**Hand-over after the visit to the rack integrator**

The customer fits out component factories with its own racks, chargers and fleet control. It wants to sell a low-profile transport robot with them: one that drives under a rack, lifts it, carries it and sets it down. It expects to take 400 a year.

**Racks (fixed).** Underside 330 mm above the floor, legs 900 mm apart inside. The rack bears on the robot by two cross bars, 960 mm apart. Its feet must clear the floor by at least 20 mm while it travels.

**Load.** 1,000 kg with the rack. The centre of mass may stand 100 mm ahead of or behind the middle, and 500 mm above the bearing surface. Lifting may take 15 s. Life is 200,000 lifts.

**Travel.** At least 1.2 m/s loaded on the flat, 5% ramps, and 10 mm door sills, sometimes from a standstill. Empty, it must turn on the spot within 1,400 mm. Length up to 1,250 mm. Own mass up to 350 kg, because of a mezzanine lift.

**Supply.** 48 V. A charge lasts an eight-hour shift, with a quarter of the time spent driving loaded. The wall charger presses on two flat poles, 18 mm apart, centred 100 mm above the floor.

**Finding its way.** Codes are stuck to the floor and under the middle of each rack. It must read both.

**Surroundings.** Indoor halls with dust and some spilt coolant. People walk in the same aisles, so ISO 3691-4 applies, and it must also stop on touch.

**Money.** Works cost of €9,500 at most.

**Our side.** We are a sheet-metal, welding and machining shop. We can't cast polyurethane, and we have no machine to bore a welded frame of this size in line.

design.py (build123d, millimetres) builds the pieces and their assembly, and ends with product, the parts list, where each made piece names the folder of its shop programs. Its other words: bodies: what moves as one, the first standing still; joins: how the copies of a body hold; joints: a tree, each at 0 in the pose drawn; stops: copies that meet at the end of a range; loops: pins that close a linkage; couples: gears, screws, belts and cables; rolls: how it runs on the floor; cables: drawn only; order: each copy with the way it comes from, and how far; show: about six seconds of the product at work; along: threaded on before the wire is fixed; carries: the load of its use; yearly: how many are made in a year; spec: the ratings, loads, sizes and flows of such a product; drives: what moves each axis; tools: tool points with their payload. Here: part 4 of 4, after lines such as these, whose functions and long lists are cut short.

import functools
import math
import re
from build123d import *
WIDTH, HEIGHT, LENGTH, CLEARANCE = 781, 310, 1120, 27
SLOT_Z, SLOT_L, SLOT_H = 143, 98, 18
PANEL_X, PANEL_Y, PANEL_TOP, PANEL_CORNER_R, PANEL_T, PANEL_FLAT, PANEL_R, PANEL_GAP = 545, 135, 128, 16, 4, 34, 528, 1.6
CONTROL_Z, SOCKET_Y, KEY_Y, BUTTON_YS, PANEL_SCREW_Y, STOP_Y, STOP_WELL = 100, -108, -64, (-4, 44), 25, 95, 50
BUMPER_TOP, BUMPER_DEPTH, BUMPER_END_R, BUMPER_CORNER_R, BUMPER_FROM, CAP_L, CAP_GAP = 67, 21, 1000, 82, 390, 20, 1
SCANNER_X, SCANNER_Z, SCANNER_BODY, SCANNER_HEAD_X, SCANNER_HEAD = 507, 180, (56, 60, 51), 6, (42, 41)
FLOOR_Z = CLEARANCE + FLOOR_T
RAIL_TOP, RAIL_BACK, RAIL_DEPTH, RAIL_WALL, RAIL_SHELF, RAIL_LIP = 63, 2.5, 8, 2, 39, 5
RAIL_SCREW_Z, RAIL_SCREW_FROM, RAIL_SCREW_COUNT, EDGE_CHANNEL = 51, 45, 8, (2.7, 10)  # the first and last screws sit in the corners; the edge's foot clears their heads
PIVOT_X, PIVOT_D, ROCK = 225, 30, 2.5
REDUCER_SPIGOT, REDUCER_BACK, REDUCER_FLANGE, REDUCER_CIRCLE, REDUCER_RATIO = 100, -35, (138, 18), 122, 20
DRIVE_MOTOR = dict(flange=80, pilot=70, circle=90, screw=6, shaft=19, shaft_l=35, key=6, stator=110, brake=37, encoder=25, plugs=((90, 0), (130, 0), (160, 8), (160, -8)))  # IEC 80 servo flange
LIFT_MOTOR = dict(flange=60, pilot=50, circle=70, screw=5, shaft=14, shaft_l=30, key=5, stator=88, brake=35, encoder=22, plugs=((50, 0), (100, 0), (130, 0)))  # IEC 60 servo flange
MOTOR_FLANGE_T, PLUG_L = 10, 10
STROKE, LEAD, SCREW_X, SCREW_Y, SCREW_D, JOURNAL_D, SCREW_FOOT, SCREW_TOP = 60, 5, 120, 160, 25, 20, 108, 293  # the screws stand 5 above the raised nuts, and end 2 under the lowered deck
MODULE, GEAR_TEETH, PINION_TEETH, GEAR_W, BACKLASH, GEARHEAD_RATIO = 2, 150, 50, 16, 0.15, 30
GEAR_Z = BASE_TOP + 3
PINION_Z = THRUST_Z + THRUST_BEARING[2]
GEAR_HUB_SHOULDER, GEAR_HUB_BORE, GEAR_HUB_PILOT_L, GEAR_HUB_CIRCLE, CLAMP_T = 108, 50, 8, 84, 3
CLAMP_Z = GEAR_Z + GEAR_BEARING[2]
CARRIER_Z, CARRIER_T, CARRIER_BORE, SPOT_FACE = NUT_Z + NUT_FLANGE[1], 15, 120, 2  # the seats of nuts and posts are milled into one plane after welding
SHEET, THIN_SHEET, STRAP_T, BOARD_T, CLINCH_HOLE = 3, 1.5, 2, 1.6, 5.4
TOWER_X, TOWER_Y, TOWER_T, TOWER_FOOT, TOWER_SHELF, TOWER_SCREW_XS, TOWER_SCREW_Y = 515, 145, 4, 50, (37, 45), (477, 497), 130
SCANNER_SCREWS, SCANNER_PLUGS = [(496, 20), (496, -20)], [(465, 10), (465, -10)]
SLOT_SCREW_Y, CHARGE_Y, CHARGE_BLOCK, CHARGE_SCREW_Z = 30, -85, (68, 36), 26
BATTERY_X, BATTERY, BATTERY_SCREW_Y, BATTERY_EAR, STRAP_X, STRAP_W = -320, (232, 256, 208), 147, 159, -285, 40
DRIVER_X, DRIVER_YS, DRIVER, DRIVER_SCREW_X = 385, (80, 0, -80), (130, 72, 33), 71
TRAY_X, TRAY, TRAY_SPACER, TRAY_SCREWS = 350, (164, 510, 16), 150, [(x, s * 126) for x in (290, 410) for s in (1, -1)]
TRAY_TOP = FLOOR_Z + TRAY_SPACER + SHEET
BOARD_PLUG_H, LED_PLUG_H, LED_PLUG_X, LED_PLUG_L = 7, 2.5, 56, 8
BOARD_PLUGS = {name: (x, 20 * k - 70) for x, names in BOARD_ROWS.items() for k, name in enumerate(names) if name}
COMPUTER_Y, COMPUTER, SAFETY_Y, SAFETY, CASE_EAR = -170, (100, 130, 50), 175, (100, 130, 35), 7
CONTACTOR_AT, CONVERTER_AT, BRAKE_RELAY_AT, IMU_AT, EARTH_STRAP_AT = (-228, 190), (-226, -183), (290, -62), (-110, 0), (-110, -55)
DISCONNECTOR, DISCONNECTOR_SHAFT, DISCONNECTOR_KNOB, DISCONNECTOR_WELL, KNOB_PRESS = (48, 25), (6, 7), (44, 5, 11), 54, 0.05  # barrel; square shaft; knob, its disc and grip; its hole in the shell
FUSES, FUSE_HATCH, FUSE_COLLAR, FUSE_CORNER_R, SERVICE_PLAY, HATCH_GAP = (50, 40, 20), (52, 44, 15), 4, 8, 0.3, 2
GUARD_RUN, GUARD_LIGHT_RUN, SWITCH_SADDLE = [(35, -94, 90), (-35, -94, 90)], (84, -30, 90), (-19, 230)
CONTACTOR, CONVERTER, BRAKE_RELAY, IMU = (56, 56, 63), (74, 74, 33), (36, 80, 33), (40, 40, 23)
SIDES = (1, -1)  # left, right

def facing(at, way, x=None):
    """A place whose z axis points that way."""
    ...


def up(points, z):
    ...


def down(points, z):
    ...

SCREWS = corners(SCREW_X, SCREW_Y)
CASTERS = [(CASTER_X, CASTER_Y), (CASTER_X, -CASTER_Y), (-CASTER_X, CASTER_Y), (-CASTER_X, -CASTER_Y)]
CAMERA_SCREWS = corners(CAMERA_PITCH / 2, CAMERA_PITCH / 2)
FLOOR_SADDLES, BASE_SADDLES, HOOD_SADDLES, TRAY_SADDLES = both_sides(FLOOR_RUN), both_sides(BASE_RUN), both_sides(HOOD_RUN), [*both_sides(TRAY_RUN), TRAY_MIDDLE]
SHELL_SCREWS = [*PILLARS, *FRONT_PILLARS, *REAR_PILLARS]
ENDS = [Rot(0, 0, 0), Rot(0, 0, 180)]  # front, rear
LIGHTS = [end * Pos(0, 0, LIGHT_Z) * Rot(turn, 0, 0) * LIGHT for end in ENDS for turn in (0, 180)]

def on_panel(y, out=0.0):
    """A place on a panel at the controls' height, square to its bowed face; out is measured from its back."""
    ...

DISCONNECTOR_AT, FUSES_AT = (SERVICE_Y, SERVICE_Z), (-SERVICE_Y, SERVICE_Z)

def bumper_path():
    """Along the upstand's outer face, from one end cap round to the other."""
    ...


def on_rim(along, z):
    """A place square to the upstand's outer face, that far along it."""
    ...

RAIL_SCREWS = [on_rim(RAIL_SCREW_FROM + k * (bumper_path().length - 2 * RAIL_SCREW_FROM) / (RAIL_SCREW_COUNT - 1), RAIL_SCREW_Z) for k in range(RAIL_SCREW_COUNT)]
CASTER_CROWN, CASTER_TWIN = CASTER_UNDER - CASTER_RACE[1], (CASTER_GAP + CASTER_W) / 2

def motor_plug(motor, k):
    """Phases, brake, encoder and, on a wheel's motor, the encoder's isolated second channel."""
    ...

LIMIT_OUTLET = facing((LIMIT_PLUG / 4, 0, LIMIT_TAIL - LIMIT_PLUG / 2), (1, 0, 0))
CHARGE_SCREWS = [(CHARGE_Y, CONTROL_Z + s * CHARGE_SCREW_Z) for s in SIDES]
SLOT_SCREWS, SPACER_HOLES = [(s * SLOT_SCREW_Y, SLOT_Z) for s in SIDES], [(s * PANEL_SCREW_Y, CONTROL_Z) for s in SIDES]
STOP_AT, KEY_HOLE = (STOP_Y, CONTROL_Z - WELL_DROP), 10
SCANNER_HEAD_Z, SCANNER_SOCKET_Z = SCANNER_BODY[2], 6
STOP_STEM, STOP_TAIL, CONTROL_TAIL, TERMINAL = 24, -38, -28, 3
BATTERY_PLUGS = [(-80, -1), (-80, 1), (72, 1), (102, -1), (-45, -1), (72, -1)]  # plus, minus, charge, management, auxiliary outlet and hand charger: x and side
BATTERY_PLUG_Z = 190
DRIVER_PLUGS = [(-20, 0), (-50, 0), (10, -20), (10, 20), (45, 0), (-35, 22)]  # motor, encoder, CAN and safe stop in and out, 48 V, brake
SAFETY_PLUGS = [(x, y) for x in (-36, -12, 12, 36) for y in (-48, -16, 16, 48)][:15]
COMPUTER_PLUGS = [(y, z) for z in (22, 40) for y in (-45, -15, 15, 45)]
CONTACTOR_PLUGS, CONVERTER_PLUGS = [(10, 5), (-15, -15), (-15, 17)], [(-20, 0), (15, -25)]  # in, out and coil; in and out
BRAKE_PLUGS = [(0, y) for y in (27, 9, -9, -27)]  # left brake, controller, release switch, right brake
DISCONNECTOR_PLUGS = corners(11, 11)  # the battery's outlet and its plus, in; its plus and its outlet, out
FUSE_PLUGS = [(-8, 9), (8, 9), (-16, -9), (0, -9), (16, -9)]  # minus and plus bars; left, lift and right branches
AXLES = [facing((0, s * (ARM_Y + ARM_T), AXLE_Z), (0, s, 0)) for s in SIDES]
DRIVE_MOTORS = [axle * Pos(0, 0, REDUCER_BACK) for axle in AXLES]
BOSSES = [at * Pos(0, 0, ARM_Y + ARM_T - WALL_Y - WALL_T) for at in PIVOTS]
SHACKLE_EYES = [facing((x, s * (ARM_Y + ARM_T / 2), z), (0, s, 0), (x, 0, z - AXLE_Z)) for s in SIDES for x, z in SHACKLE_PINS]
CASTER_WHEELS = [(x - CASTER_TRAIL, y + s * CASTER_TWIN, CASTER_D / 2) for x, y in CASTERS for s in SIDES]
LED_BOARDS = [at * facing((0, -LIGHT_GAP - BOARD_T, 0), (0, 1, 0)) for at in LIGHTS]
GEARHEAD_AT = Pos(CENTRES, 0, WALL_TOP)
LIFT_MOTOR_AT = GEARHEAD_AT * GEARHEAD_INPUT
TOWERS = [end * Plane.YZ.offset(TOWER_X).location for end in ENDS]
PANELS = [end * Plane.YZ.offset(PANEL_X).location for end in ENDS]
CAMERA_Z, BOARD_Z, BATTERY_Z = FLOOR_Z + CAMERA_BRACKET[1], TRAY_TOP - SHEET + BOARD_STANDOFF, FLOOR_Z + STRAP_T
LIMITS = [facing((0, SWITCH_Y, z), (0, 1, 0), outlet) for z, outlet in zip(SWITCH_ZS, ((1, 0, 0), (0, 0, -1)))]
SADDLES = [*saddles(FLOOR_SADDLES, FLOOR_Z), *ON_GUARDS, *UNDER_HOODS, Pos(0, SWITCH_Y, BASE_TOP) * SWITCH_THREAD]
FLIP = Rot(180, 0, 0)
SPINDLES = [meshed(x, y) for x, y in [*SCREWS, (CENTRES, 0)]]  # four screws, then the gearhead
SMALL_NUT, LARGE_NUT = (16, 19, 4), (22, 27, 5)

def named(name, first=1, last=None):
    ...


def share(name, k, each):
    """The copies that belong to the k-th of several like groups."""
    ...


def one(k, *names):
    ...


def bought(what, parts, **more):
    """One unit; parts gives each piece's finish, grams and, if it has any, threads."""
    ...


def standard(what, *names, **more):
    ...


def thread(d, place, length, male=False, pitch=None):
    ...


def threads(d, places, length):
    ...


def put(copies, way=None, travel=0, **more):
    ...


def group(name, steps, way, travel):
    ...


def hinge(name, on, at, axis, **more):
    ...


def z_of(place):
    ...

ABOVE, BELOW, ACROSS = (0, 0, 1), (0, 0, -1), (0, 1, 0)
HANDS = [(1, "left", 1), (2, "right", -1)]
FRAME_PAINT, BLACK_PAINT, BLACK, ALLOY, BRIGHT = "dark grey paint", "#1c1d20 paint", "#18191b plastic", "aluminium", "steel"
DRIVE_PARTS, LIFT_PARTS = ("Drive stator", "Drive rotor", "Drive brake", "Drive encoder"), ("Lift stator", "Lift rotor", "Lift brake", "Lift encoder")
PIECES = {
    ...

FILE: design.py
    **bought("code camera with ring light, USB 5 V 3 W", {"Code camera": (BLACK, 190, *threads(4, down(CAMERA_SCREWS, 0), 9))}),
    **bought("depth camera, USB 5 V 3 W", {"Depth camera": (BLACK, 90, *threads(4, down([(x, 0) for x, _ in SLOT_SCREWS], 0), 9))}),
    **bought("sounder 24 V 2 W", {"Sounder": (BLACK, 60, *threads(4, down([(x, 0) for x, _ in SLOT_SCREWS], 0), 9))}),
    **bought("charging contact plate, two poles, 60 V 50 A", {"Charge block": (BLACK, 180, *threads(4, down([(0, z - CONTROL_Z) for _, z in CHARGE_SCREWS], 0), 9)), "Plus contact": ("copper", 45), "Minus contact": ("copper", 45)}),
    **bought("emergency stop button, 22 mm, two break contacts, 24 V", {"Stop button": (BLACK, 45, thread(22, Pos(), 16, True, 1)), "Stop cap": ("#b8202c plastic", 10)}),
    **bought("main switch, latching, 22 mm, 60 V 2 A", {"Main switch": ("#35363a plastic", 30, thread(22, Pos(), 14, True, 1))}),
    **bought("Ethernet panel socket with cap, 22 mm", {"Service socket": ("#35363a plastic", 25, thread(22, Pos(), 14, True, 1))}),
    **bought("push button, 16 mm, 24 V", {"Push button": ("#35363a plastic", 15, thread(16, Pos(), 14, True, 1))}),
    **bought("key switch, 16 mm, two changeover contacts, 24 V 2 A", {"Release switch": ("#35363a plastic", 25, thread(16, Pos(), 14, True, 1))}),
    **bought("panel socket, 16 mm, four poles, 60 V 10 A", {"Rescue socket": ("#35363a plastic", 20, thread(16, Pos(), 14, True, 1))}),
    **bought("panel nut M22x1", {"Stop nut": ("nickel", 9, thread(22, Pos(0, 0, LARGE_NUT[2]), LARGE_NUT[2], pitch=1))}),
    **bought("panel nut M22x1", {"Switch nut": ("nickel", 9, thread(22, Pos(0, 0, LARGE_NUT[2]), LARGE_NUT[2], pitch=1))}),
    **bought("panel nut M16x1", {"Button nut": ("nickel", 4, thread(16, Pos(0, 0, SMALL_NUT[2]), SMALL_NUT[2], pitch=1))}),
    **bought("safety contact edge 40 x 21 with clip-in foot, 8k2", {"Contact edge": ("#26282b rubber", 520)}, material="rubber EPDM"),
    **bought("screw-down cable saddle 20 x 20", {"Cable saddle": (BLACK, 2)}, material="PA6"),
    **bought("screw-down cable saddle 44 x 32", {"Trunk saddle": (BLACK, 4)}, material="PA6"),
    **bought("self-adhesive foam strip 40 x 6", {"Battery pad": ("black foam", 9)}, material="foam"),
    **bought("antistatic strap with brass eyelet", {"Antistatic strap": ("black rubber", 5)}, material="rubber EPDM"),
    **bought("lithium iron phosphate battery 48 V 38.5 Ah, 100 A, with protection board, thermistors, shunt, contactor, main fuse, 10 A fused outlet and switched, fused charge ports", {"Battery": ("#30343a paint", 22000)}),
    **bought("safety contactor 48 V 150 A, 24 V coil, with precharge and mirror contact", {"Safety contactor": (BLACK, 450)}),
    **bought("panel fuse block 58 V with push-on sealed cover, 150 A plus and minus bars and slow 30, 30 and 10 A branch fuses", {"Fuse block": (BLACK, 165), "Fuse hatch": ("#35363a plastic", 15)}),
    **bought("battery disconnector, two poles, 60 V 150 A, with lockable knob", {"Disconnector": (BLACK, 280), "Disconnector knob": ("#b8202c plastic", 20)}),
    **bought("safe brake relay 24 V 3 A, PL d, two force-guided contacts in series for each brake, feedback and release input", {"Brake relay": ("yellow plastic", 160)}),
    **bought("DC converter 48 V to 24 V, 240 W", {"Converter": (ALLOY, 480)}),
    **bought("inertial unit, USB 5 V", {"Inertial unit": ("#c8651b paint", 60)}),
    **bought("servo driver 48 V, 25 A rated, 60 A peak, CAN, safe stop 1, safe torque off and safe 24 V 1 A holding-brake output, with brake chopper and resistor", {"Servo driver": (ALLOY, 550)}),
    **bought("fanless navigation computer with radio, 24 V 30 W", {"Navigation computer": (ALLOY, 1100)}),
    **bought("safety controller 24 V, PL d, 24 inputs, 16 outputs, two 8k2 contact-edge inputs, two encoder inputs for safe speed and direction", {"Safety controller": ("yellow plastic", 520)}),
    **standard("ISO4762 M3x8", "Board screw"),
    **standard("ISO4762 M4x8", "Controller screw", "Saddle screw", "Guard screw"),
    **standard("ISO4762 M4x10", "Camera screw", "Case screw", "Slot screw", "Charge screw", "Light bracket screw"),
    **standard("ISO4762 M5x10", "Camera bracket screw"),
    **standard("ISO4762 M5x12", "Scanner screw"),
    **standard("ISO4762 M5x20", "Wheel screw", "Lift motor screw"),
    **standard("ISO4762 M5x40", "End cap screw"),
    **standard("ISO4762 M6x12", "Switch bracket screw", "Battery screw", "Tray screw", "Tower screw"),
    **standard("ISO4762 M6x16", "Keeper screw", "Bush screw"),
    **standard("ISO4762 M6x20", "Drive motor screw", "Housing screw", "Nut screw"),
    **standard("ISO4762 M6x30", "Clamp screw"),
    **standard("ISO4762 M8x35", "Reducer screw"),
    **standard("ISO4762 M10x20", "Caster screw"),
    **standard("ISO4762 M10x25", "Post screw"),
    **standard("ISO4762 M10x30", "Base screw"),
    **standard("ISO4762 M12x30", "Pivot screw"),
    **standard("ISO4762 M12x45", "Shackle bolt"),
    **standard("ISO4032 M12", "Shackle nut"),
    **standard("ISO7380 M3x4", "Light screw"),
    **standard("ISO7380 M4x10", "Panel screw", finish="blackened steel"),
    **standard("ISO7380 M4x8", "Rail screw", "Service screw"),
    **standard("ISO7380 M5x10", "Earth screw"),
    **standard("ISO7380 M6x10", "Cover screw"),
    **standard("ISO7380 M6x16", "Pinion screw"),
    **standard("ISO7380 M10x16", "Dome screw"),
    **standard("ISO10642 M5x16", "Disc screw", finish="blackened steel"),
    **standard("ISO10642 M6x25", "Gearhead screw"),
    **standard("ISO10642 M8x20", "Pillar screw"),
    **standard("ISO10642 M8x25", "Deck screw"),
    **standard("ISO2338 8x20", "Deck dowel", finish="blackened steel"),
    **standard("ISO2338 8x24", "Base dowel"),
    **standard("ISO7089 M5", "End cap washer"),
    **standard("ISO7089 M10", "Dome washer"),
    **standard("ISO4035 M12x1", "Limit nut"),
    **standard("CLINCH M4", "Clinch nut", "Saddle nut"),
    **standard("STANDOFF M3x10", "Standoff"),
}


def on_rocker(k):
    return [*one(k, "Rocker boss", "Caster seat", "Caster plate"), *share("Pivot bush", k, 2), *share("Caster screw", k, 4)]


ARMS, ROCKERS = [*named("Rocker arm", 1, 2), *named("Rear arm", 1, 2)], [f"{hand} {part}" for part in ("rocker", "rear rocker") for _, hand, _ in HANDS]
BODIES = {
    "frame": ["Floor plate-1"],
    **{f"{hand} rocker": [*one(k, "Rocker arm", "Reducer housing", "Drive stator", "Drive brake", "Drive encoder"), *on_rocker(k), f"Shackle bush-{2 * k - 1}",
                          *share("Reducer screw", k, 8), *share("Drive motor screw", k, 4)] for k, hand, _ in HANDS},
    **{f"{hand} rear rocker": [*one(k, "Rear arm"), *on_rocker(k + 2), f"Shackle bush-{2 * k}"] for k, hand, _ in HANDS},
    **{f"{hand} shackle": [c for name in ("Shackle plate", "Shackle sleeve", "Shackle bolt", "Shackle nut") for c in share(name, k, 2)] for k, hand, _ in HANDS},
    **{f"{hand} wheel": [*one(k, "Reducer output", "Wheel core", "Tread", "Hub disc"), *share("Wheel screw", k, 12), *share("Disc screw", k, 4)] for k, hand, _ in HANDS},
    **{f"{hand} rotor": one(k, "Drive rotor", "Drive key", "Reducer sun") for k, hand, _ in HANDS},
    **{f"swivel {k}": one(k, "Caster fork") for k in range(1, 5)},
    **{f"caster {k}": one(k, "Caster wheel") for k in range(1, 9)},
    "deck": [*one(1, "Carrier plate", "Carrier drum", "Carrier ring", "Deck"), *named("Cross beam", 1, 2), *named("Deck beam", 1, 2), *named("Ball nut", 1, 4), *named("Guide post", 1, 4), *named("Post washer", 1, 8), *named("Post screw", 1, 8),
             *named("Nut screw", 1, 16), *named("Deck dowel", 1, 4), *named("Deck screw", 1, 8), *one(1, "Camera dome", "Dome gasket"), *named("Dome washer", 1, 4), *named("Dome screw", 1, 4)],
    **{f"screw {k}": one(k, "Ball screw", "Key", "Pinion", "Support ring", "Thrust bearing inner", "Locknut") for k in range(1, 5)},
    "central gear": one(1, "Central gear", "Gear bearing outer"),
    "motor pinion": [*one(1, "Gearhead shaft", "Pinion washer", "Pinion screw"), *one(5, "Key", "Pinion", "Support ring")],
    "lift rotor": one(1, "Lift rotor", "Lift key", "Gearhead input"),
}

GUARD_COPIES = [*named("Left caster guard", 1, 2), *named("Right caster guard", 1, 2)]
NUT_HOSTS = [*GUARD_COPIES, *(c for c in GUARD_COPIES[1::2] for _ in GUARD_RUN), *(c for c in named("Scanner hood", 1, 2) for _ in HOOD_SADDLES), *["Electronics tray-1"] * len(TRAY_SADDLES)]

JOINS = [  # the welds are MIG fillets; every screw that goes into metal is set with medium threadlocker
    *[["Floor plate-1", c, "weld"] for name, count in (("Side wall", 2), ("Bulkhead", 2), ("Corner post", 4), ("Bumper upstand", 2)) for c in named(name, 1, count)],
    *[[*one(k, "Side wall", "Stop bar"), "weld"] for k in (1, 2)],
    *[[wall, c, "weld"] for wall in named("Side wall", 1, 2) for c in named("Bulkhead", 1, 2)],
    *[[f"Side wall-{k}", f"Corner post-{n}", "weld"] for k in (1, 2) for n in (k, k + 2)],
    *[[arm, c, "weld"] for k, arm in enumerate(ARMS, 1) for c in one(k, "Rocker boss", "Caster seat")],
    *[[*one(k, a, b), how] for k in (1, 2) for a, b, how in (("Tread", "Wheel core", "overmould"), ("Contact edge", "Bumper rail", "snap"))],
    *[[c, f"Rocker boss-{k}", "press"] for k in range(1, 5) for c in share("Pivot bush", k, 2)],
    *[[c, arm, "press"] for k in (1, 2) for c, arm in zip(share("Shackle bush", k, 2), ARMS[k - 1::2])],
    *[[c, "Floor plate-1", "snap"] for c in named("Hatch plug", 1, 2)],
    *[[c, f"Bulkhead-{k}", "snap"] for k in (1, 2) for c in share("Grommet", k, 2)],
    ["Carrier plate-1", "Carrier drum-1", "weld"], ["Carrier ring-1", "Carrier drum-1", "weld"],
    *[[beam, c, "weld"] for beam in named("Cross beam", 1, 2) for c in ("Carrier ring-1", *named("Deck beam", 1, 2))],
    ["Gear bearing outer-1", "Central gear-1", "press"],
    ["Base dowel-1", "Corner post-1", "press"], ["Base dowel-2", "Corner post-4", "press"],
    *[[c, "Carrier ring-1", "press"] for c in named("Deck dowel", 1, 4)],
    *[[c, "Electronics tray-1", "press"] for c in named("Clinch nut", 1, 4) + named("Standoff", 1, 6)],
    *[[c, "Charge block-1", "press"] for c in one(1, "Plus contact", "Minus contact")],  # moulded in by the contact plate's maker
    *[[f"Saddle nut-{k}", host, "press"] for k, host in enumerate(NUT_HOSTS, 1)],
    *[[c, "Shell-1", "glue"] for c in named("Shell bearer", 1, 2)],  # with elastic polyurethane
    ["Fuse hatch-1", "Fuse block-1", "press"], ["Disconnector knob-1", "Disconnector-1", "press"],
    ["Battery pad-1", "Battery strap-1", "glue"],
    *[[c, "Shell-1", "glue"] for c in named("Light guide", 1, 4)],
]

JOINTS = [  # the floor holds the rockers through their wheels and casters
    *[hinge(f"{hand} rocker", "frame", BOSSES[k - 1].position, ACROSS, range=[-ROCK, ROCK], holds_by="load") for k, hand, _ in HANDS],
    *[hinge(f"{hand} rear rocker", "frame", BOSSES[k + 1].position, ACROSS) for k, hand, _ in HANDS],
    *[hinge(f"{hand} shackle", f"{hand} rocker", SHACKLE_EYES[2 * k - 2].position, ACROSS) for k, hand, _ in HANDS],
    *[hinge(f"{hand} {part}", f"{hand} rocker", AXLES[k - 1].position, ACROSS) for k, hand, _ in HANDS for part in ("wheel", "rotor")],
    *[hinge(f"swivel {k}", on, (x, y, CASTER_CROWN), ABOVE) for k, (on, (x, y)) in enumerate(zip(ROCKERS, CASTERS), 1)],
    *[hinge(f"caster {k}", f"swivel {(k + 1) // 2}", at, ACROSS) for k, at in enumerate(CASTER_WHEELS, 1)],
    {"name": "lift", "type": "slide", "on": "frame", "moves": "deck", "at": [0, 0, CARRIER_Z], "axis": list(ABOVE), "range": [0, STROKE]},
    *[hinge(f"screw {k}", "frame", (x, y, PINION_Z), ABOVE) for k, (x, y) in enumerate(SCREWS, 1)],
    hinge("central gear", "frame", (0, 0, GEAR_Z), ABOVE),
    hinge("motor pinion", "frame", GEARHEAD_AT.position, ABOVE),
    hinge("lift rotor", "frame", LIFT_MOTOR_AT.position, ACROSS),
]

COUPLES = [
    *[{"follows": f"{hand} rotor", "drive": f"{hand} wheel", "ratio": REDUCER_RATIO, "between": one(k, "Reducer sun", "Reducer output"), "unit": True} for k, hand, _ in HANDS],
    {"follows": "screw 1", "drive": "lift", "ratio": -360 / LEAD, "between": one(1, "Ball screw", "Ball nut"), "unit": True},
    {"follows": "central gear", "drive": "screw 1", "ratio": -PINION_TEETH / GEAR_TEETH, "between": one(1, "Central gear", "Pinion")},
    *[{"follows": name, "drive": "central gear", "ratio": -GEAR_TEETH / PINION_TEETH, "between": [f"Pinion-{k}", "Central gear-1"]} for k, name in enumerate(("screw 2", "screw 3", "screw 4", "motor pinion"), 2)],
    {"follows": "lift rotor", "drive": "motor pinion", "ratio": GEARHEAD_RATIO, "between": one(1, "Gearhead input", "Gearhead shaft"), "unit": True},
]


def saddle_steps(small, trunk, way, travel):
    """Saddles of both sizes by their numbers, and their screws."""
    screws = [f"Saddle screw-{k}" for k in (*small, *(len(SADDLES) + k for k in trunk))]
    return [put([*(f"Cable saddle-{k}" for k in small), *(f"Trunk saddle-{k}" for k in trunk)], way, travel), put(screws, way, travel + 10)]


def nuts_in(host, way, travel):
    return put([f"Saddle nut-{k}" for k, c in enumerate(NUT_HOSTS, 1) if c == host], way, travel)


def guard_steps():
    trunks = ((), (9, 10), (), (11, 12))
    guards = [step for k, c in enumerate(GUARD_COPIES) for step in group(f"guard {k + 1}", [put([c]), nuts_in(c, BELOW, 155), *saddle_steps([k + 5], trunks[k], ABOVE, 40)], ABOVE, 230)]
    return [*guards, put(named("Guard screw", 1, 8), ABOVE, 230)]


def arm_steps(k, s):
    """The k-th rocker: welded, bored, and its bushes pressed in."""
    out, inward, shackle_bush = (0, s, 0), (0, -s, 0), (1, 3, 2, 4)[k - 1]
    return [put([ARMS[k - 1]]), put(one(k, "Rocker boss"), out, 40), put(one(k, "Caster seat"), BELOW, 15),
            put(named("Pivot bush", 2 * k - 1), out, 30), put(named("Pivot bush", 2 * k), inward, 30), put(named("Shackle bush", shackle_bush), out, 25)]


def rocker_steps(k, hand, s):
    """Both rockers slide onto their pins from the side, so a drive unit comes off with the lift in place."""
    out, inward = (0, s, 0), (0, -s, 0)
    bench = [
        *arm_steps(k, s), put(one(k, "Reducer housing", "Reducer output", "Reducer sun"), out, 70), put(share("Reducer screw", k, 8), inward, 55),
        *group(f"{hand} motor", [put(one(k, *DRIVE_PARTS)), put(one(k, "Drive key"), (1, 0, 0), 45)], inward, 50), put(share("Drive motor screw", k, 4), inward, 190),
        *group(f"{hand} tyre", [put(one(k, "Wheel core")), put(one(k, "Tread"), in_place="poured")], out, 70),
        put(share("Wheel screw", k, 12), out, 35), put(one(k, "Hub disc"), out, 15), put(share("Disc screw", k, 4), out, 25),
    ]
    both = lambda name, each=1: [*share(name, k, each), *share(name, k + 2, each)]
    return [
        put(both("Pivot pin"), out, 120), put(both("Pivot washer"), inward, 20), put(both("Pivot screw"), inward, 45),
        *group(f"{hand} rear rocker", arm_steps(k + 2, s), out, 230), *group(f"{hand} drive unit", bench, out, 280), put(both("Keeper plate"), out, 30), put(both("Keeper screw", 2), out, 35),
        put(share("Shackle sleeve", k, 2), out, 90), put(named("Shackle plate", 2 * k - 1), out, 70), put(share("Shackle bolt", k, 2), out, 110),
        put(named("Shackle plate", 2 * k), inward, 20), put(share("Shackle nut", k, 2), inward, 20),
        *(put([*one(n, "Caster plate", "Caster fork"), *share("Caster wheel", n, 2)], BELOW, 165) for n in (k, k + 2)), put(both("Caster screw", 4), BELOW, 170),
    ]


def lift_steps():
    housings = [step for k in range(1, 5) for step in group(f"thrust bearing {k}", [put(one(k, "Bearing housing")), put(one(k, "Thrust bearing outer", "Thrust bearing inner"), ABOVE, 45), put(one(k, "Circlip"), ABOVE, 15)], BELOW, 25)]
    spindles = [step for k in range(1, 5) for step in group(f"spindle {k}", [put(one(k, "Ball screw", "Ball nut")), put(one(k, "Key"), tuple(Plane(SPINDLES[k - 1]).x_dir), 35), put(one(k, "Pinion"), BELOW, 85), put(one(k, "Support ring"), BELOW, 55)], ABOVE, 130)]
    gearmotor = [put(one(1, "Gearhead housing", "Gearhead shaft", "Gearhead input")), *group("lift motor", [put(one(1, *LIFT_PARTS)), put(one(1, "Lift key"), (1, 0, 0), 35)], ACROSS, 45),
                 put(named("Lift motor screw", 1, 4), ACROSS, 165), put(one(5, "Support ring"), ABOVE, 35), put(one(5, "Key"), tuple(Plane(SPINDLES[4]).x_dir), 60)]
    camera = [put(one(1, "Clamp plate")), put(one(1, "Code camera"), ABOVE, 20), put(share("Camera screw", 1, 4), BELOW, 20)]
    carrier = [put(one(1, "Carrier plate")), put(one(1, "Carrier drum"), ABOVE, 20), put(one(1, "Carrier ring"), ABOVE, 20), put(named("Cross beam", 1, 2), ABOVE, 85),
               *(put(one(k, "Deck beam"), (0, s, 0), 20) for k, _, s in HANDS), put(named("Deck dowel", 1, 4), ABOVE, 25)]
    switches = [put(one(1, "Switch bracket")), *saddle_steps([13], [], (0, -1, 0), 45),
                *(step for k in (1, 2) for step in group(f"limit {k}", [put(one(k, "Limit switch")), put(named("Limit nut", 2 * k), ACROSS, 35)], (0, -1, 0), 65)), put(["Limit nut-1", "Limit nut-3"], ACROSS, 25)]
    bench = [  # the spindles are meshed with their timing pins in; the carrier settles on its posts, and the nuts are turned up to it
        put(one(1, "Lift base")), *housings, put(named("Housing screw", 1, 16), BELOW, 45), put(one(1, "Gear hub"), ABOVE, 20),
        *group("central wheel", [put(one(1, "Central gear")), put(one(1, "Gear bearing outer", "Gear bearing inner"), BELOW, 25)], ABOVE, 25),
        *group("upward camera", camera, ABOVE, 20), put(named("Clamp screw", 1, 4), ABOVE, 85), *spindles, put(named("Locknut", 1, 4), BELOW, 30),
        *group("lift gearmotor", gearmotor, BELOW, 80), put(named("Gearhead screw", 1, 4), ABOVE, 145), put(one(5, "Pinion"), ABOVE, 135), put(one(1, "Pinion washer"), ABOVE, 110), put(one(1, "Pinion screw"), ABOVE, 125),
        put(named("Guide bush", 1, 4), ABOVE, 165), put(named("Bush screw", 1, 8), ABOVE, 135), put(named("Cover spacer", 1, 4), ABOVE, 135), put(one(1, "Gear cover"), ABOVE, 105), put(named("Cover screw", 1, 4), ABOVE, 115),
        *saddle_steps([], range(1, 9), ABOVE, 135), *group("limit switches", switches, (0, -1, 0), 85), put(named("Switch bracket screw", 1, 2), ABOVE, 145),
        put(named("Guide post", 1, 4), ABOVE, 225), *group("carrier", carrier, ABOVE, 110), put(named("Nut screw", 1, 16), ABOVE, 110),
        put(named("Post washer", 1, 4), ABOVE, 90), put(named("Post screw", 1, 4), ABOVE, 110), put(named("Post washer", 5, 8), BELOW, 20), put(named("Post screw", 5, 8), BELOW, 40),
        put(named("Front pillar", 1, 2), ABOVE, 135), put(named("Pillar screw", 7, 8), BELOW, 120),
        put(one(1, "Dome gasket"), ABOVE, 90), put(one(1, "Camera dome"), ABOVE, 90), put(named("Dome washer", 1, 4), ABOVE, 90), put(named("Dome screw", 1, 4), ABOVE, 100),
    ]
    return [put(named("Base dowel", 1, 2), ABOVE, 145), *group("lift module", bench, ABOVE, 240), put(named("Base screw", 1, 4), ABOVE, 165)]


def end_steps(k, e):
    out, inward = (e, 0, 0), (-e, 0, 0)
    hood = [put(one(k, "Scanner hood")), nuts_in(f"Scanner hood-{k}", ABOVE, 100), *saddle_steps([7 + 2 * k, 8 + 2 * k], [], BELOW, 30)]
    service = [put(one(1, "Disconnector", "Disconnector knob"), out, 75), put(one(1, "Fuse block", "Fuse hatch"), out, 75), put(named("Service screw", 1, 4), out, 50)]
    tower = [
        put(one(1, "End tower" if k == 1 else "Rear tower")), *group(f"hood {k}", hood, ABOVE, 60), put(one(k, "Scanner body", "Scanner head"), ABOVE, 105), put(share("Scanner screw", k, 2), BELOW, 155),
        put(one(1, "Depth camera" if k == 1 else "Sounder"), out, 40), put(share("Slot screw", k, 2), inward, 90),
        put(one(k, "Stop button", "Stop cap"), out, 70), put(one(k, "Stop nut"), inward, 85), put(share("Panel spacer", k, 2), out, 50),
        *[put(one(1, "Charge block", "Plus contact", "Minus contact"), out, 55), put(named("Charge screw", 1, 2), inward, 90)] * (k == 2),
    ]
    front = zip(("Service socket-1", "Main switch-1", "Push button-1", "Push button-2"), ("Switch nut-1", "Switch nut-2", "Button nut-1", "Button nut-2"), (SOCKET_Y, KEY_Y, *BUTTON_YS))
    rear, at = zip(one(1, "Release switch", "Rescue socket"), named("Button nut", 3, 4), BUTTON_YS), PANELS[k - 1]
    panel = [put(one(1, "Control panel" if k == 1 else "Rear panel")),
             *(step for control, nut, y in (front if k == 1 else rear) for step in (put([control], z_of(at * on_panel(y)), 45), put([nut], z_of(at * on_panel(y) * FLIP), 40)))]
    return [
        *group(f"tower {k}", tower, ABOVE, 260), put(share("Tower screw", k, 4), ABOVE, 270), *service * (k == 2),
        *group(f"panel {k}", panel, out, 50), put(share("Panel screw", k, 2), out, 25),
        put(one(k, "Bumper rail"), out, 150), *(put([c], z_of(ENDS[k - 1] * at), 60) for c, at in zip(share("Rail screw", k, RAIL_SCREW_COUNT), RAIL_SCREWS)), put(one(k, "Contact edge"), out, 150),
    ]


def light_steps():
    boards = [step for k, at in enumerate(LED_BOARDS, 1) for step in (put(one(k, "LED board"), z_of(at), 40), put(share("Light screw", k, 2), z_of(at), 40))]
    return [put(named("Light bracket", 1, 4), ABOVE, 240), put(named("Light bracket screw", 1, 8), ABOVE, 250), *boards]


def shell_steps():
    lights = [put(one(k, "Light guide"), tuple(-Plane(at).y_dir), 60) for k, at in enumerate(LIGHTS, 1)]
    return [*group("body shell", [put(one(1, "Shell")), put(named("Shell bearer", 1, 2), BELOW, 260), *lights], ABOVE, 275), put(named("Shell screw", 1, len(SHELL_SCREWS)), ABOVE, 30)]


ORDER = [
    put(one(1, "Floor plate")), *(put(named(name, 1, count), ABOVE, 130) for name, count in (("Side wall", 2), ("Bulkhead", 2), ("Corner post", 4))),
    *(put(one(k, "Stop bar"), (0, s, 0), 120) for k, _, s in HANDS), *(put(one(k, "Bumper upstand"), (e, 0, 0), 140) for k, e in enumerate(SIDES, 1)),
    put(named("Grommet", 1, 4), (1, 0, 0), 30), *(put(one(k + n, "Rocker buffer"), path=[[0, 0, rise], [0, s * 90, 0]]) for k, _, s in HANDS for n, rise in ((0, 12), (2, -12))),
    put(one(1, "Antistatic strap"), ABOVE, 280), put(one(1, "Earth screw"), ABOVE, 250),
    *(step for hand in HANDS for step in rocker_steps(*hand)), *light_steps(), *guard_steps(),
    put(named("Shell pillar", 1, 4) + named("Rear pillar", 1, 2), ABOVE, 250), put(named("Pillar screw", 1, 6), BELOW, 30),
    *group("floor camera", [put(one(1, "Camera bracket")), put(one(2, "Code camera"), BELOW, 75), put(share("Camera screw", 2, 4), ABOVE, 20)], ABOVE, 245), put(named("Camera bracket screw", 1, 2), ABOVE, 250),
    put([*one(1, "Safety contactor", "Converter", "Brake relay", "Inertial unit"), *named("Servo driver", 1, 3)], ABOVE, 245), put(named("Case screw", 1, 14), ABOVE, 250),
    *saddle_steps(range(1, 5), [], ABOVE, 245),
    *lift_steps(), put(named("Hatch plug", 1, 2), BELOW, 20),
    put(one(1, "Battery tray"), ABOVE, 260), put(one(1, "Battery"), ABOVE, 260),
    *group("battery clamp", [put(one(1, "Battery strap")), put(one(1, "Battery pad"), BELOW, 220)], ABOVE, 260), put(named("Battery screw", 1, 2), ABOVE, 270),
    *end_steps(1, 1), *end_steps(2, -1), put(named("Tray spacer", 1, 4), ABOVE, 270),
    *group("tray", [put(one(1, "Electronics tray")), put(named("Clinch nut", 1, 4) + named("Standoff", 1, 6), BELOW, 30), nuts_in("Electronics tray-1", ABOVE, 20), *saddle_steps([], range(13, 18), BELOW, 40)], ABOVE, 155), put(named("Tray screw", 1, 4), ABOVE, 150),
    put(one(1, "Interface board", "Navigation computer", "Safety controller"), ABOVE, 140), put(named("Board screw", 1, 6) + named("Controller screw", 1, 4), ABOVE, 145),
    put(named("End cap", 1, 4), ABOVE, 270), put(named("End cap washer", 1, 4), ABOVE, 240), put(named("End cap screw", 1, 4), ABOVE, 270),
    *shell_steps(), put(one(1, "Deck"), ABOVE, 30), put(named("Deck screw", 1, 8), ABOVE, 35),
]


# ---- Cables


def tip(place):
    return place * Pos(0, 0, PLUG_L)


def on_case(at, case, plugs, z=FLOOR_Z):
    return [tip(Pos(*at) * place) for place in up(plugs, z + case[2])]


def motor_ports(place, motor):
    return [tip(place * motor_plug(motor, k)) for k in range(len(motor["plugs"]))]


BOARD_PORTS = {name: Pos(TRAY_X + x, y, BOARD_Z + BOARD_T + BOARD_PLUG_H) for name, (x, y) in BOARD_PLUGS.items()}

LEFT_DRIVER, LIFT_DRIVER, RIGHT_DRIVER = (on_case((DRIVER_X, y), DRIVER, DRIVER_PLUGS) for y in DRIVER_YS)
LEFT_MOTOR_PORTS, RIGHT_MOTOR_PORTS, LIFT_MOTOR_PORTS = *(motor_ports(at, DRIVE_MOTOR) for at in DRIVE_MOTORS), motor_ports(LIFT_MOTOR_AT, LIFT_MOTOR)
CONTACTOR_PORTS, CONVERTER_PORTS = on_case(CONTACTOR_AT, CONTACTOR, CONTACTOR_PLUGS), on_case(CONVERTER_AT, CONVERTER, CONVERTER_PLUGS)
FUSE_PORTS = [tip(TOWERS[1] * Pos(*FUSES_AT) * at) for at in down(FUSE_PLUGS, -FUSES[2])]
DISCONNECTOR_PORTS = [tip(TOWERS[1] * Pos(*DISCONNECTOR_AT) * at) for at in down(DISCONNECTOR_PLUGS, -DISCONNECTOR[1])]
SAFETY_PORTS, RELAY_PORTS, (IMU_PORT,) = on_case((TRAY_X, SAFETY_Y), SAFETY, SAFETY_PLUGS, TRAY_TOP), on_case(BRAKE_RELAY_AT, BRAKE_RELAY, BRAKE_PLUGS), on_case(IMU_AT, IMU, [(0, 0)])
COMPUTER_PORTS = [tip(facing((TRAY_X + COMPUTER[0] / 2, COMPUTER_Y + y, TRAY_TOP + z), (1, 0, 0))) for y, z in COMPUTER_PLUGS]
BATTERY_PORTS = [tip(facing((BATTERY_X + x, s * BATTERY[1] / 2, BATTERY_Z + BATTERY_PLUG_Z), (0, s, 0))) for x, s in BATTERY_PLUGS]
SCANNER_PORTS = [tip(end * at) for end in ENDS for at in down(SCANNER_PLUGS, SCANNER_Z + SCANNER_SOCKET_Z)]
CAMERA_PORTS = [tip(Pos(0, 0, CLAMP_Z + CLAMP_T) * FLIP), tip(Pos(0, 0, CAMERA_Z))]
(DEPTH_PORT, SOUNDER_PORT), CHARGE_PORT = (tip(tower * Pos(0, SLOT_Z) * FLIP) for tower in TOWERS), tip(TOWERS[1] * Pos(CHARGE_Y, CONTROL_Z) * FLIP)
STOP_PORTS = [tower * Pos(*STOP_AT, STOP_TAIL) * FLIP for tower in TOWERS]
SERVICE_PORT, SWITCH_PORT, START_PORT, RESET_PORT = (PANELS[0] * on_panel(y, PANEL_T + CONTROL_TAIL) * FLIP for y in (SOCKET_Y, KEY_Y, *BUTTON_YS))
RELEASE_PORTS, RESCUE_PORTS = ([PANELS[1] * on_panel(y, PANEL_T + CONTROL_TAIL) * Pos(0, s * TERMINAL) * FLIP for s in SIDES] for y in BUTTON_YS)
EDGE_PORTS = [end * on_rim(bumper_path().length / 2 + s * (TOWER_Y + 10), (RAIL_TOP + BUMPER_TOP) / 2) * FLIP for end, s in zip(ENDS, SIDES)]
LIGHT_PORTS = [at * facing((LED_PLUG_X + LED_PLUG_L, 0, -LED_PLUG_H), (1, 0, 0)) for at in LED_BOARDS]
LIMIT_PORTS = [tip(at * LIMIT_OUTLET) for at in LIMITS]
MAIN_LEAD, BRANCH_LEAD, MOTOR_LEAD = (8, "orange rubber"), (11, "orange rubber"), (10, "orange rubber")  # 1 x 16, 2 x 4 and 4 x 2.5 mm2
LIFT_LEAD, SUPPLY_LEAD = (8, "orange rubber"), (7, "red rubber")  # 4 x 1.5 and 2 x 1.5 mm2
SIGNAL_LEAD, DATA_LEAD, SAFETY_LEAD, THIN_LEAD = (5, "grey rubber"), (5, "green rubber"), (5, "yellow rubber"), (3.5, "black rubber")
BEND = 3.4  # radius in diameters


def cable(lead, start, end, way, on="frame"):
    """A cable from plug to plug. Each word of its way is a straight run: to that x, y and z (the end's, without a number), or so far out of the first plug."""
    (d, finish), points = lead, [start.position]
    for run in (dict(re.findall("([oxyz])([-0-9]*)", word)) for word in way.split()):
        if "o" in run:
            points.append((start * Pos(0, 0, float(run["o"]))).position)
        else:
            points.append(Vector(*(float(run[axis] or goal) if axis in run else now for axis, now, goal in zip("xyz", points[-1], end.position))))
    through = [(points[0], Plane(start).z_dir)]
    for a, b, c in zip(points, points[1:], points[2:]):
        into, out = (b - a).normalized(), (c - b).normalized()
        reach = BEND * d * math.tan(math.radians(into.get_angle(out)) / 2)
        through += [(b - into * reach, into)] * ((b - into * reach - through[-1][0]).length > 2) + [(b + out * reach, out)]
    through.append((end.position, -Plane(end).z_dir))
    return {"d": d, "finish": finish, "through": [[on if k == 0 else "frame", [round(v, 2) for v in at], [round(v, 3) for v in along]] for k, (at, along) in enumerate(through)]}


# 48 V, 100 A peak: the battery (the main switch wakes it) feeds the fuse block's bars through its own main fuse, the disconnector and the safety contactor.
#   The disconnector's second pole breaks the 10 A outlet, so its locked knob leaves drives and logic dead. Knob and fuses are reached from behind, also under a rack.
#   Each driver has a slow fuse and a lead of its own: 30 A for a wheel (19 A rated; the driver draws 45 A at most, and gives its motor 57 A), 10 A for the lift (6 A).
#   Each driver has its motor's phases and encoder, by one cable each. The charge contacts, 26 A, are dead until the battery finds its charger.
# 24 V, 10 A: the converter, on the battery's 10 A outlet, feeds the interface board. The board shares it out, with the CAN bus, to the computer (1.3 A),
#   the safety controller with scanners, contactor coil and wheel brakes (1.9 A) and the drivers' logic with the lift's brake (0.7 A).
#   It switches lights and sounder and reads the start button, behind a 0.5 A fuse of their own.
# 5 V, 2 A: the computer's USB ports feed the three cameras and the inertial unit. Scanners and service socket are on its Ethernet ports. There is no fan.
# The lift's driver alone feeds the lift's brake, and only while it holds the load and moves it. At rest, on a trip, a lost encoder, a blown fuse
#   or safe torque off the brake is shut: 1.5 N m against the load's 0.19.
# Stop circuit, two channels: both stop buttons, both scanners and both limit switches (12 inputs), reset, the contactor's mirror contact and the brake relay's
#   feedback (3) go to the safety controller, and each contact edge to an 8k2 input of its own, which trips on a short and on a break.
#   The limit switches sense the carrier plate across 2 mm, set by their nuts, 7 to 8 mm before each stop; the lift then creeps home on its encoder.
#   The controller reads speed and direction from both wheels' second encoder channels, and selects the scanners' fields by them and by the deck:
#   as wide as the robot with the deck down, as wide as the rack with it up. With the deck between, and where the fields are muted to dock,
#   it holds the speed to 0.1 m/s, or to 0.08 with the deck raised, from which the robot stops in 6 mm, within the contact edge's chamber.
#   When the robot turns on the spot, it holds the corners to 0.1 m/s too.
#   A stop is of category 1: the motors brake at 1.2 m/s2 (1.25 s and 0.94 m from full speed),
#   or with the deck up at 0.8 from 1.2 m/s at most (1.5 s and 0.9 m), into the battery or the drivers' resistors, and the controller
#   watches the ramp. At rest, or if the ramp fails, it takes safe torque off and opens the brake relay, which feeds the two wheel brakes;
#   after a button or an edge it also opens the contactor until reset. So the brakes only hold, unless the power fails.
# A dead robot: the rescue socket takes a hand charger, which wakes the battery so that the lift can be lowered, and 24 V from a hand pack.
#   The release switch puts that on the two wheel brakes alone and inhibits the drivers, and the robot is pushed.
# The leads are tied to each saddle that they pass, and to each other between; they keep 10 mm from carrier, beams, screws and rockers.
CABLES = [
    cable(MAIN_LEAD, BATTERY_PORTS[0], DISCONNECTOR_PORTS[1], "y-166 x-451z216 yz x"),  # battery plus to the disconnector
    cable(MAIN_LEAD, DISCONNECTOR_PORTS[2], CONTACTOR_PORTS[0], "x-442 x-457y-55z170 y75 y160z236 x-395 x-244z150 xy z"),  # disconnector to the contactor
    cable(MAIN_LEAD, FUSE_PORTS[1], CONTACTOR_PORTS[1], "x-455 yz225 x-410z188 x z"),  # plus bar to the contactor
    cable(MAIN_LEAD, BATTERY_PORTS[1], FUSE_PORTS[0], "y195 x-456 yz x"),  # battery minus to the minus bar
    cable(BRANCH_LEAD, FUSE_PORTS[2], LEFT_DRIVER[4], "x-479 x-445y135 x-420z217 x-355y169z205 x-274y200z220 y270z174 x255 y120 xy z"),  # 30 A fuse to the left driver
    cable(LIFT_LEAD, FUSE_PORTS[3], LIFT_DRIVER[4], "x-457 y184z205 x-350 x-259z180 y262 x196 x250y100z174 x300y113z161 x360z152 xy z"),  # 10 A fuse to the lift driver
    cable(BRANCH_LEAD, FUSE_PORTS[4], RIGHT_DRIVER[4], "x-445 y135z190 y190 x-300 y270z188 x235 y84 x345z160 xy z"),  # 30 A fuse to the right driver
    cable(BRANCH_LEAD, CHARGE_PORT, BATTERY_PORTS[2], "x-443 z200 y165 x-360z190 xy185z y"),  # charge contacts
    cable(SUPPLY_LEAD, RESCUE_PORTS[1], BATTERY_PORTS[5], "o73 z170 y-163z186 xz y"),  # hand charger
    cable(SUPPLY_LEAD, BATTERY_PORTS[4], DISCONNECTOR_PORTS[0], "y-175 x-455z218 yz x"),  # 10 A outlet to the disconnector
    cable(SUPPLY_LEAD, DISCONNECTOR_PORTS[3], CONVERTER_PORTS[0], "x-452 yz205 x z"),  # disconnector to the converter
    cable(SUPPLY_LEAD, CONVERTER_PORTS[1], BOARD_PORTS["24 V"], "z169 x-165y-270 x240 y-95 z230 xy z"),  # 24 V to the interface board
    cable(LIFT_LEAD, LIFT_MOTOR_PORTS[0], LIFT_DRIVER[0], "x276 y xz115 z"),  # lift motor
    cable(SIGNAL_LEAD, LIFT_MOTOR_PORTS[1], LIFT_DRIVER[5], "x280 y110z99 xy z"),  # lift brake
    cable(DATA_LEAD, LIFT_MOTOR_PORTS[2], LIFT_DRIVER[1], "x271 y140z105 xy z"),  # lift encoder
    cable(MOTOR_LEAD, LEFT_MOTOR_PORTS[0], LEFT_DRIVER[0], "x165 y137z25 x325z113 xy z", "left rocker"),  # left motor
    cable(SIGNAL_LEAD, LEFT_MOTOR_PORTS[1], RELAY_PORTS[0], "x168 z59 x270z68 y0 xz96 y z", "left rocker"),  # left brake
    cable(DATA_LEAD, LEFT_MOTOR_PORTS[2], LEFT_DRIVER[1], "x172 y115z50 xz96 y z", "left rocker"),  # left encoder
    cable(SAFETY_LEAD, LEFT_MOTOR_PORTS[3], SAFETY_PORTS[8], "x173 z144 x274z110 y100z160 x464y120 y75 z255 xy z", "left rocker"),  # left encoder's second channel
    cable(MOTOR_LEAD, RIGHT_MOTOR_PORTS[0], RIGHT_DRIVER[0], "x260 xyz120 z", "right rocker"),  # right motor
    cable(SIGNAL_LEAD, RIGHT_MOTOR_PORTS[1], RELAY_PORTS[3], "x265 xyz97 z", "right rocker"),  # right brake
    cable(DATA_LEAD, RIGHT_MOTOR_PORTS[2], RIGHT_DRIVER[1], "x285 y x z", "right rocker"),  # right encoder
    cable(SAFETY_LEAD, RIGHT_MOTOR_PORTS[3], SAFETY_PORTS[12], "x270 y-95 z174 x350 x455y121 z251 xy z", "right rocker"),  # right encoder's second channel
    cable(SIGNAL_LEAD, RIGHT_DRIVER[2], BOARD_PORTS["drivers"], "z166 x437y-111 y x435z222 x z"),  # CAN and 24 V to the right driver
    cable(SIGNAL_LEAD, RIGHT_DRIVER[3], LIFT_DRIVER[2], "z96 y z"),  # CAN, 24 V, safe stop and safe torque off, right to lift
    cable(SIGNAL_LEAD, LIFT_DRIVER[3], LEFT_DRIVER[2], "z96 y z"),  # the same, lift to left
    cable(SAFETY_LEAD, LEFT_DRIVER[3], SAFETY_PORTS[9], "z155 y65 x455 y z251 x z"),  # safe stop and safe torque off from the safety controller
    cable(SAFETY_LEAD, RELAY_PORTS[1], SAFETY_PORTS[5], "z176 x361 x444y114 z256 xy z"),  # the wheel brakes' 24 V, the relay's coils and its feedback
    cable(THIN_LEAD, RESCUE_PORTS[0], RELEASE_PORTS[0], "o14 y x"),  # outside 24 V to the release switch
    cable(SIGNAL_LEAD, RELEASE_PORTS[1], RELAY_PORTS[2], "x-454 y-50z164 x-440y-75 z205 y-170 x-315 x-140z45 y-95 x245 z96 xy z"),  # release switch to the brake relay
    cable(SAFETY_LEAD, STOP_PORTS[0], SAFETY_PORTS[14], "x442 y85z149 yz252 x z"),  # front stop button
    cable(SAFETY_LEAD, STOP_PORTS[1], SAFETY_PORTS[1], "x-455 x-485y-185z187 x-308 y-265 x140 y-222z192 x227 y195 z265 x y z"),  # rear stop button
    cable(SAFETY_LEAD, SCANNER_PORTS[0], SAFETY_PORTS[13], "z153 x452y109z180 z245 x yz255 z"),  # front scanner: 24 V, safety outputs and field select
    cable(SAFETY_LEAD, SCANNER_PORTS[3], SAFETY_PORTS[6], "z154 x-445y75z170 x-465z200 y192 x-200 z113 x-165 y90 z45 x216 x294y112z150 x380y71z165 x460 y110 z256 xy z"),  # rear scanner, the same
    cable(SAFETY_LEAD, CONTACTOR_PORTS[2], SAFETY_PORTS[4], "z126 x-190 y96 x-155z46 x195 x321z162 x423y110 x446y80 z253 xy z"),  # contactor coil and mirror contact
    cable(THIN_LEAD, EDGE_PORTS[0], SAFETY_PORTS[11], "o15 y z168 x380z246 x z"),  # front contact edge
    cable(THIN_LEAD, EDGE_PORTS[1], SAFETY_PORTS[7], "o16 y222 z170 x-451z205 y190 x-245 x-150y87z54 x210 x352y91z181 x447y80 y135 z246 xy z"),  # rear contact edge
    cable(THIN_LEAD, RESET_PORT, SAFETY_PORTS[10], "o69 z170 y125 z246 xy z"),  # reset button
    cable(THIN_LEAD, LIMIT_PORTS[0], SAFETY_PORTS[2], "x40 y-266z193 x246 y z246 x z"),  # lower limit switch
    cable(THIN_LEAD, LIMIT_PORTS[1], SAFETY_PORTS[3], "z y-270z192 x250 y z246 x z"),  # upper limit switch
    cable(SIGNAL_LEAD, BOARD_PORTS["safety"], SAFETY_PORTS[0], "z265 xy z"),  # 24 V and CAN to the safety controller
    cable(SIGNAL_LEAD, BOARD_PORTS["computer"], COMPUTER_PORTS[7], "z x430 y x"),  # 24 V and CAN to the computer
    cable(DATA_LEAD, SCANNER_PORTS[1], COMPUTER_PORTS[3], "z155 x449yz179 z x"),  # front scanner, Ethernet
    cable(DATA_LEAD, SCANNER_PORTS[2], COMPUTER_PORTS[4], "z155 x-460y-30 y-179z187 x-270 y-261z182 x260 y-88 x440z177 y-115 yz x"),  # rear scanner, Ethernet
    cable(DATA_LEAD, SERVICE_PORT, COMPUTER_PORTS[1], "o81 y-83z150 yz x"),  # service socket
    cable(THIN_LEAD, DEPTH_PORT, COMPUTER_PORTS[2], "x448 y-110z184 z y x"),  # depth camera, USB
    cable(THIN_LEAD, CAMERA_PORTS[0], COMPUTER_PORTS[5], "z141 y-89z45 x230 x320z161 x459 yz x"),  # upward camera, USB
    cable(THIN_LEAD, CAMERA_PORTS[1], COMPUTER_PORTS[6], "z115 x54 z49 y-89 x270z105 z165 x435 yz x"),  # downward camera, USB
    cable(THIN_LEAD, IMU_PORT, COMPUTER_PORTS[0], "z80 y-84 z44 x250 z101 x275 z155 x442 yz x"),  # inertial unit, USB
    cable(SIGNAL_LEAD, BATTERY_PORTS[3], BOARD_PORTS["battery"], "y-230 z176 x-165y-261 x255 y-65 z222 xy z"),  # battery management, CAN and wake line
    cable(THIN_LEAD, SWITCH_PORT, BOARD_PORTS["main switch"], "o55 y-65z170 x435y z217 x z"),  # main switch
    cable(THIN_LEAD, START_PORT, BOARD_PORTS["start"], "x446 z174 y-80 z225 xy z"),  # start button
    cable(THIN_LEAD, SOUNDER_PORT, BOARD_PORTS["sounder"], "x-446 y75z168 z210 y158 x-339z193 x-302y135 x-166z70 y85z45 x227 x277z115 y x260z217 x z"),  # sounder
    cable(THIN_LEAD, LIGHT_PORTS[0], BOARD_PORTS["front left light"], "o18 z188 x435 y84z180 z217 xy z"),  # front left light
    cable(THIN_LEAD, LIGHT_PORTS[1], BOARD_PORTS["front right light"], "o20 z187 x454 y-84z179 z227 xy z"),  # front right light
    cable(THIN_LEAD, LIGHT_PORTS[2], BOARD_PORTS["rear right light"], "o12 z188 x-335y-190 y-270 x260 y z217 x z"),  # rear right light
    cable(THIN_LEAD, LIGHT_PORTS[3], BOARD_PORTS["rear left light"], "o13 z198 x-450 y196 x-250 x-149z41 y92 x250 z101 x285 y x259z217 x z"),  # rear left light
]

product = {
    "name": "Low-profile lifting transport robot, 1,000 kg",
    "yearly": 400,
    "pieces": PIECES,
    "bodies": BODIES,
    "joins": JOINS,
    "joints": JOINTS,
    "loops": [{"between": [f"{hand} shackle", f"{hand} rear rocker"], "at": list(SHACKLE_EYES[2 * k - 1].position), "axis": list(ACROSS)} for k, hand, _ in HANDS],
    "couples": COUPLES,
    "stops": [
        {"joint": "lift", "at": 0, "between": one(1, "Guide post", "Guide bush")},
        {"joint": "lift", "at": STROKE, "between": ["Post washer-5", "Guide bush-1"]},
        *[{"joint": f"{hand} rocker", "at": angle, "between": [f"Rocker arm-{k}", buffer]} for k, hand, _ in HANDS for angle, buffer in ((ROCK, f"Rocker buffer-{k + 2}"), (-ROCK, f"Rocker buffer-{k}"))],
    ],
    "drives": [
        *[{"joint": f"{hand} wheel", "by": one(k, "Drive stator", "Drive rotor"), "rated": 45, "peak": 135, "speed": 905, "brake": True} for k, hand, _ in HANDS],
        {"joint": "lift", "by": one(1, "Lift stator", "Lift rotor"), "rated": 16000, "peak": 20000, "speed": 7.5, "brake": True},
    ],
    "tools": [{"on": "Deck-1", "at": [0, 0, HEIGHT], "payload_kg": 1000}],
    "carries": [{"on": ["Deck-1"], "newtons": 9810}],
    "rolls": {"along": [1, 0, 0], "wheels": [*([f"{hand} wheel", f"Tread-{k}"] for k, hand, _ in HANDS), *([f"caster {k}", f"Caster wheel-{k}"] for k in range(1, 9))]},
    "cables": CABLES,
    "order": ORDER,
    "show": [
        {"light": True, "seconds": 0.3},
        {"move": {"roll": 500}, "seconds": 1.5},
        {"move": {"lift": STROKE}, "seconds": 1.5},
        {"move": {"roll": 0}, "seconds": 1.5},
        {"move": {"lift": 0}, "seconds": 1.5},
    ],
    "spec": {"size": [LENGTH, WIDTH, HEIGHT], "grams": 320000, "volts": 48, "run_hours": 8},
}
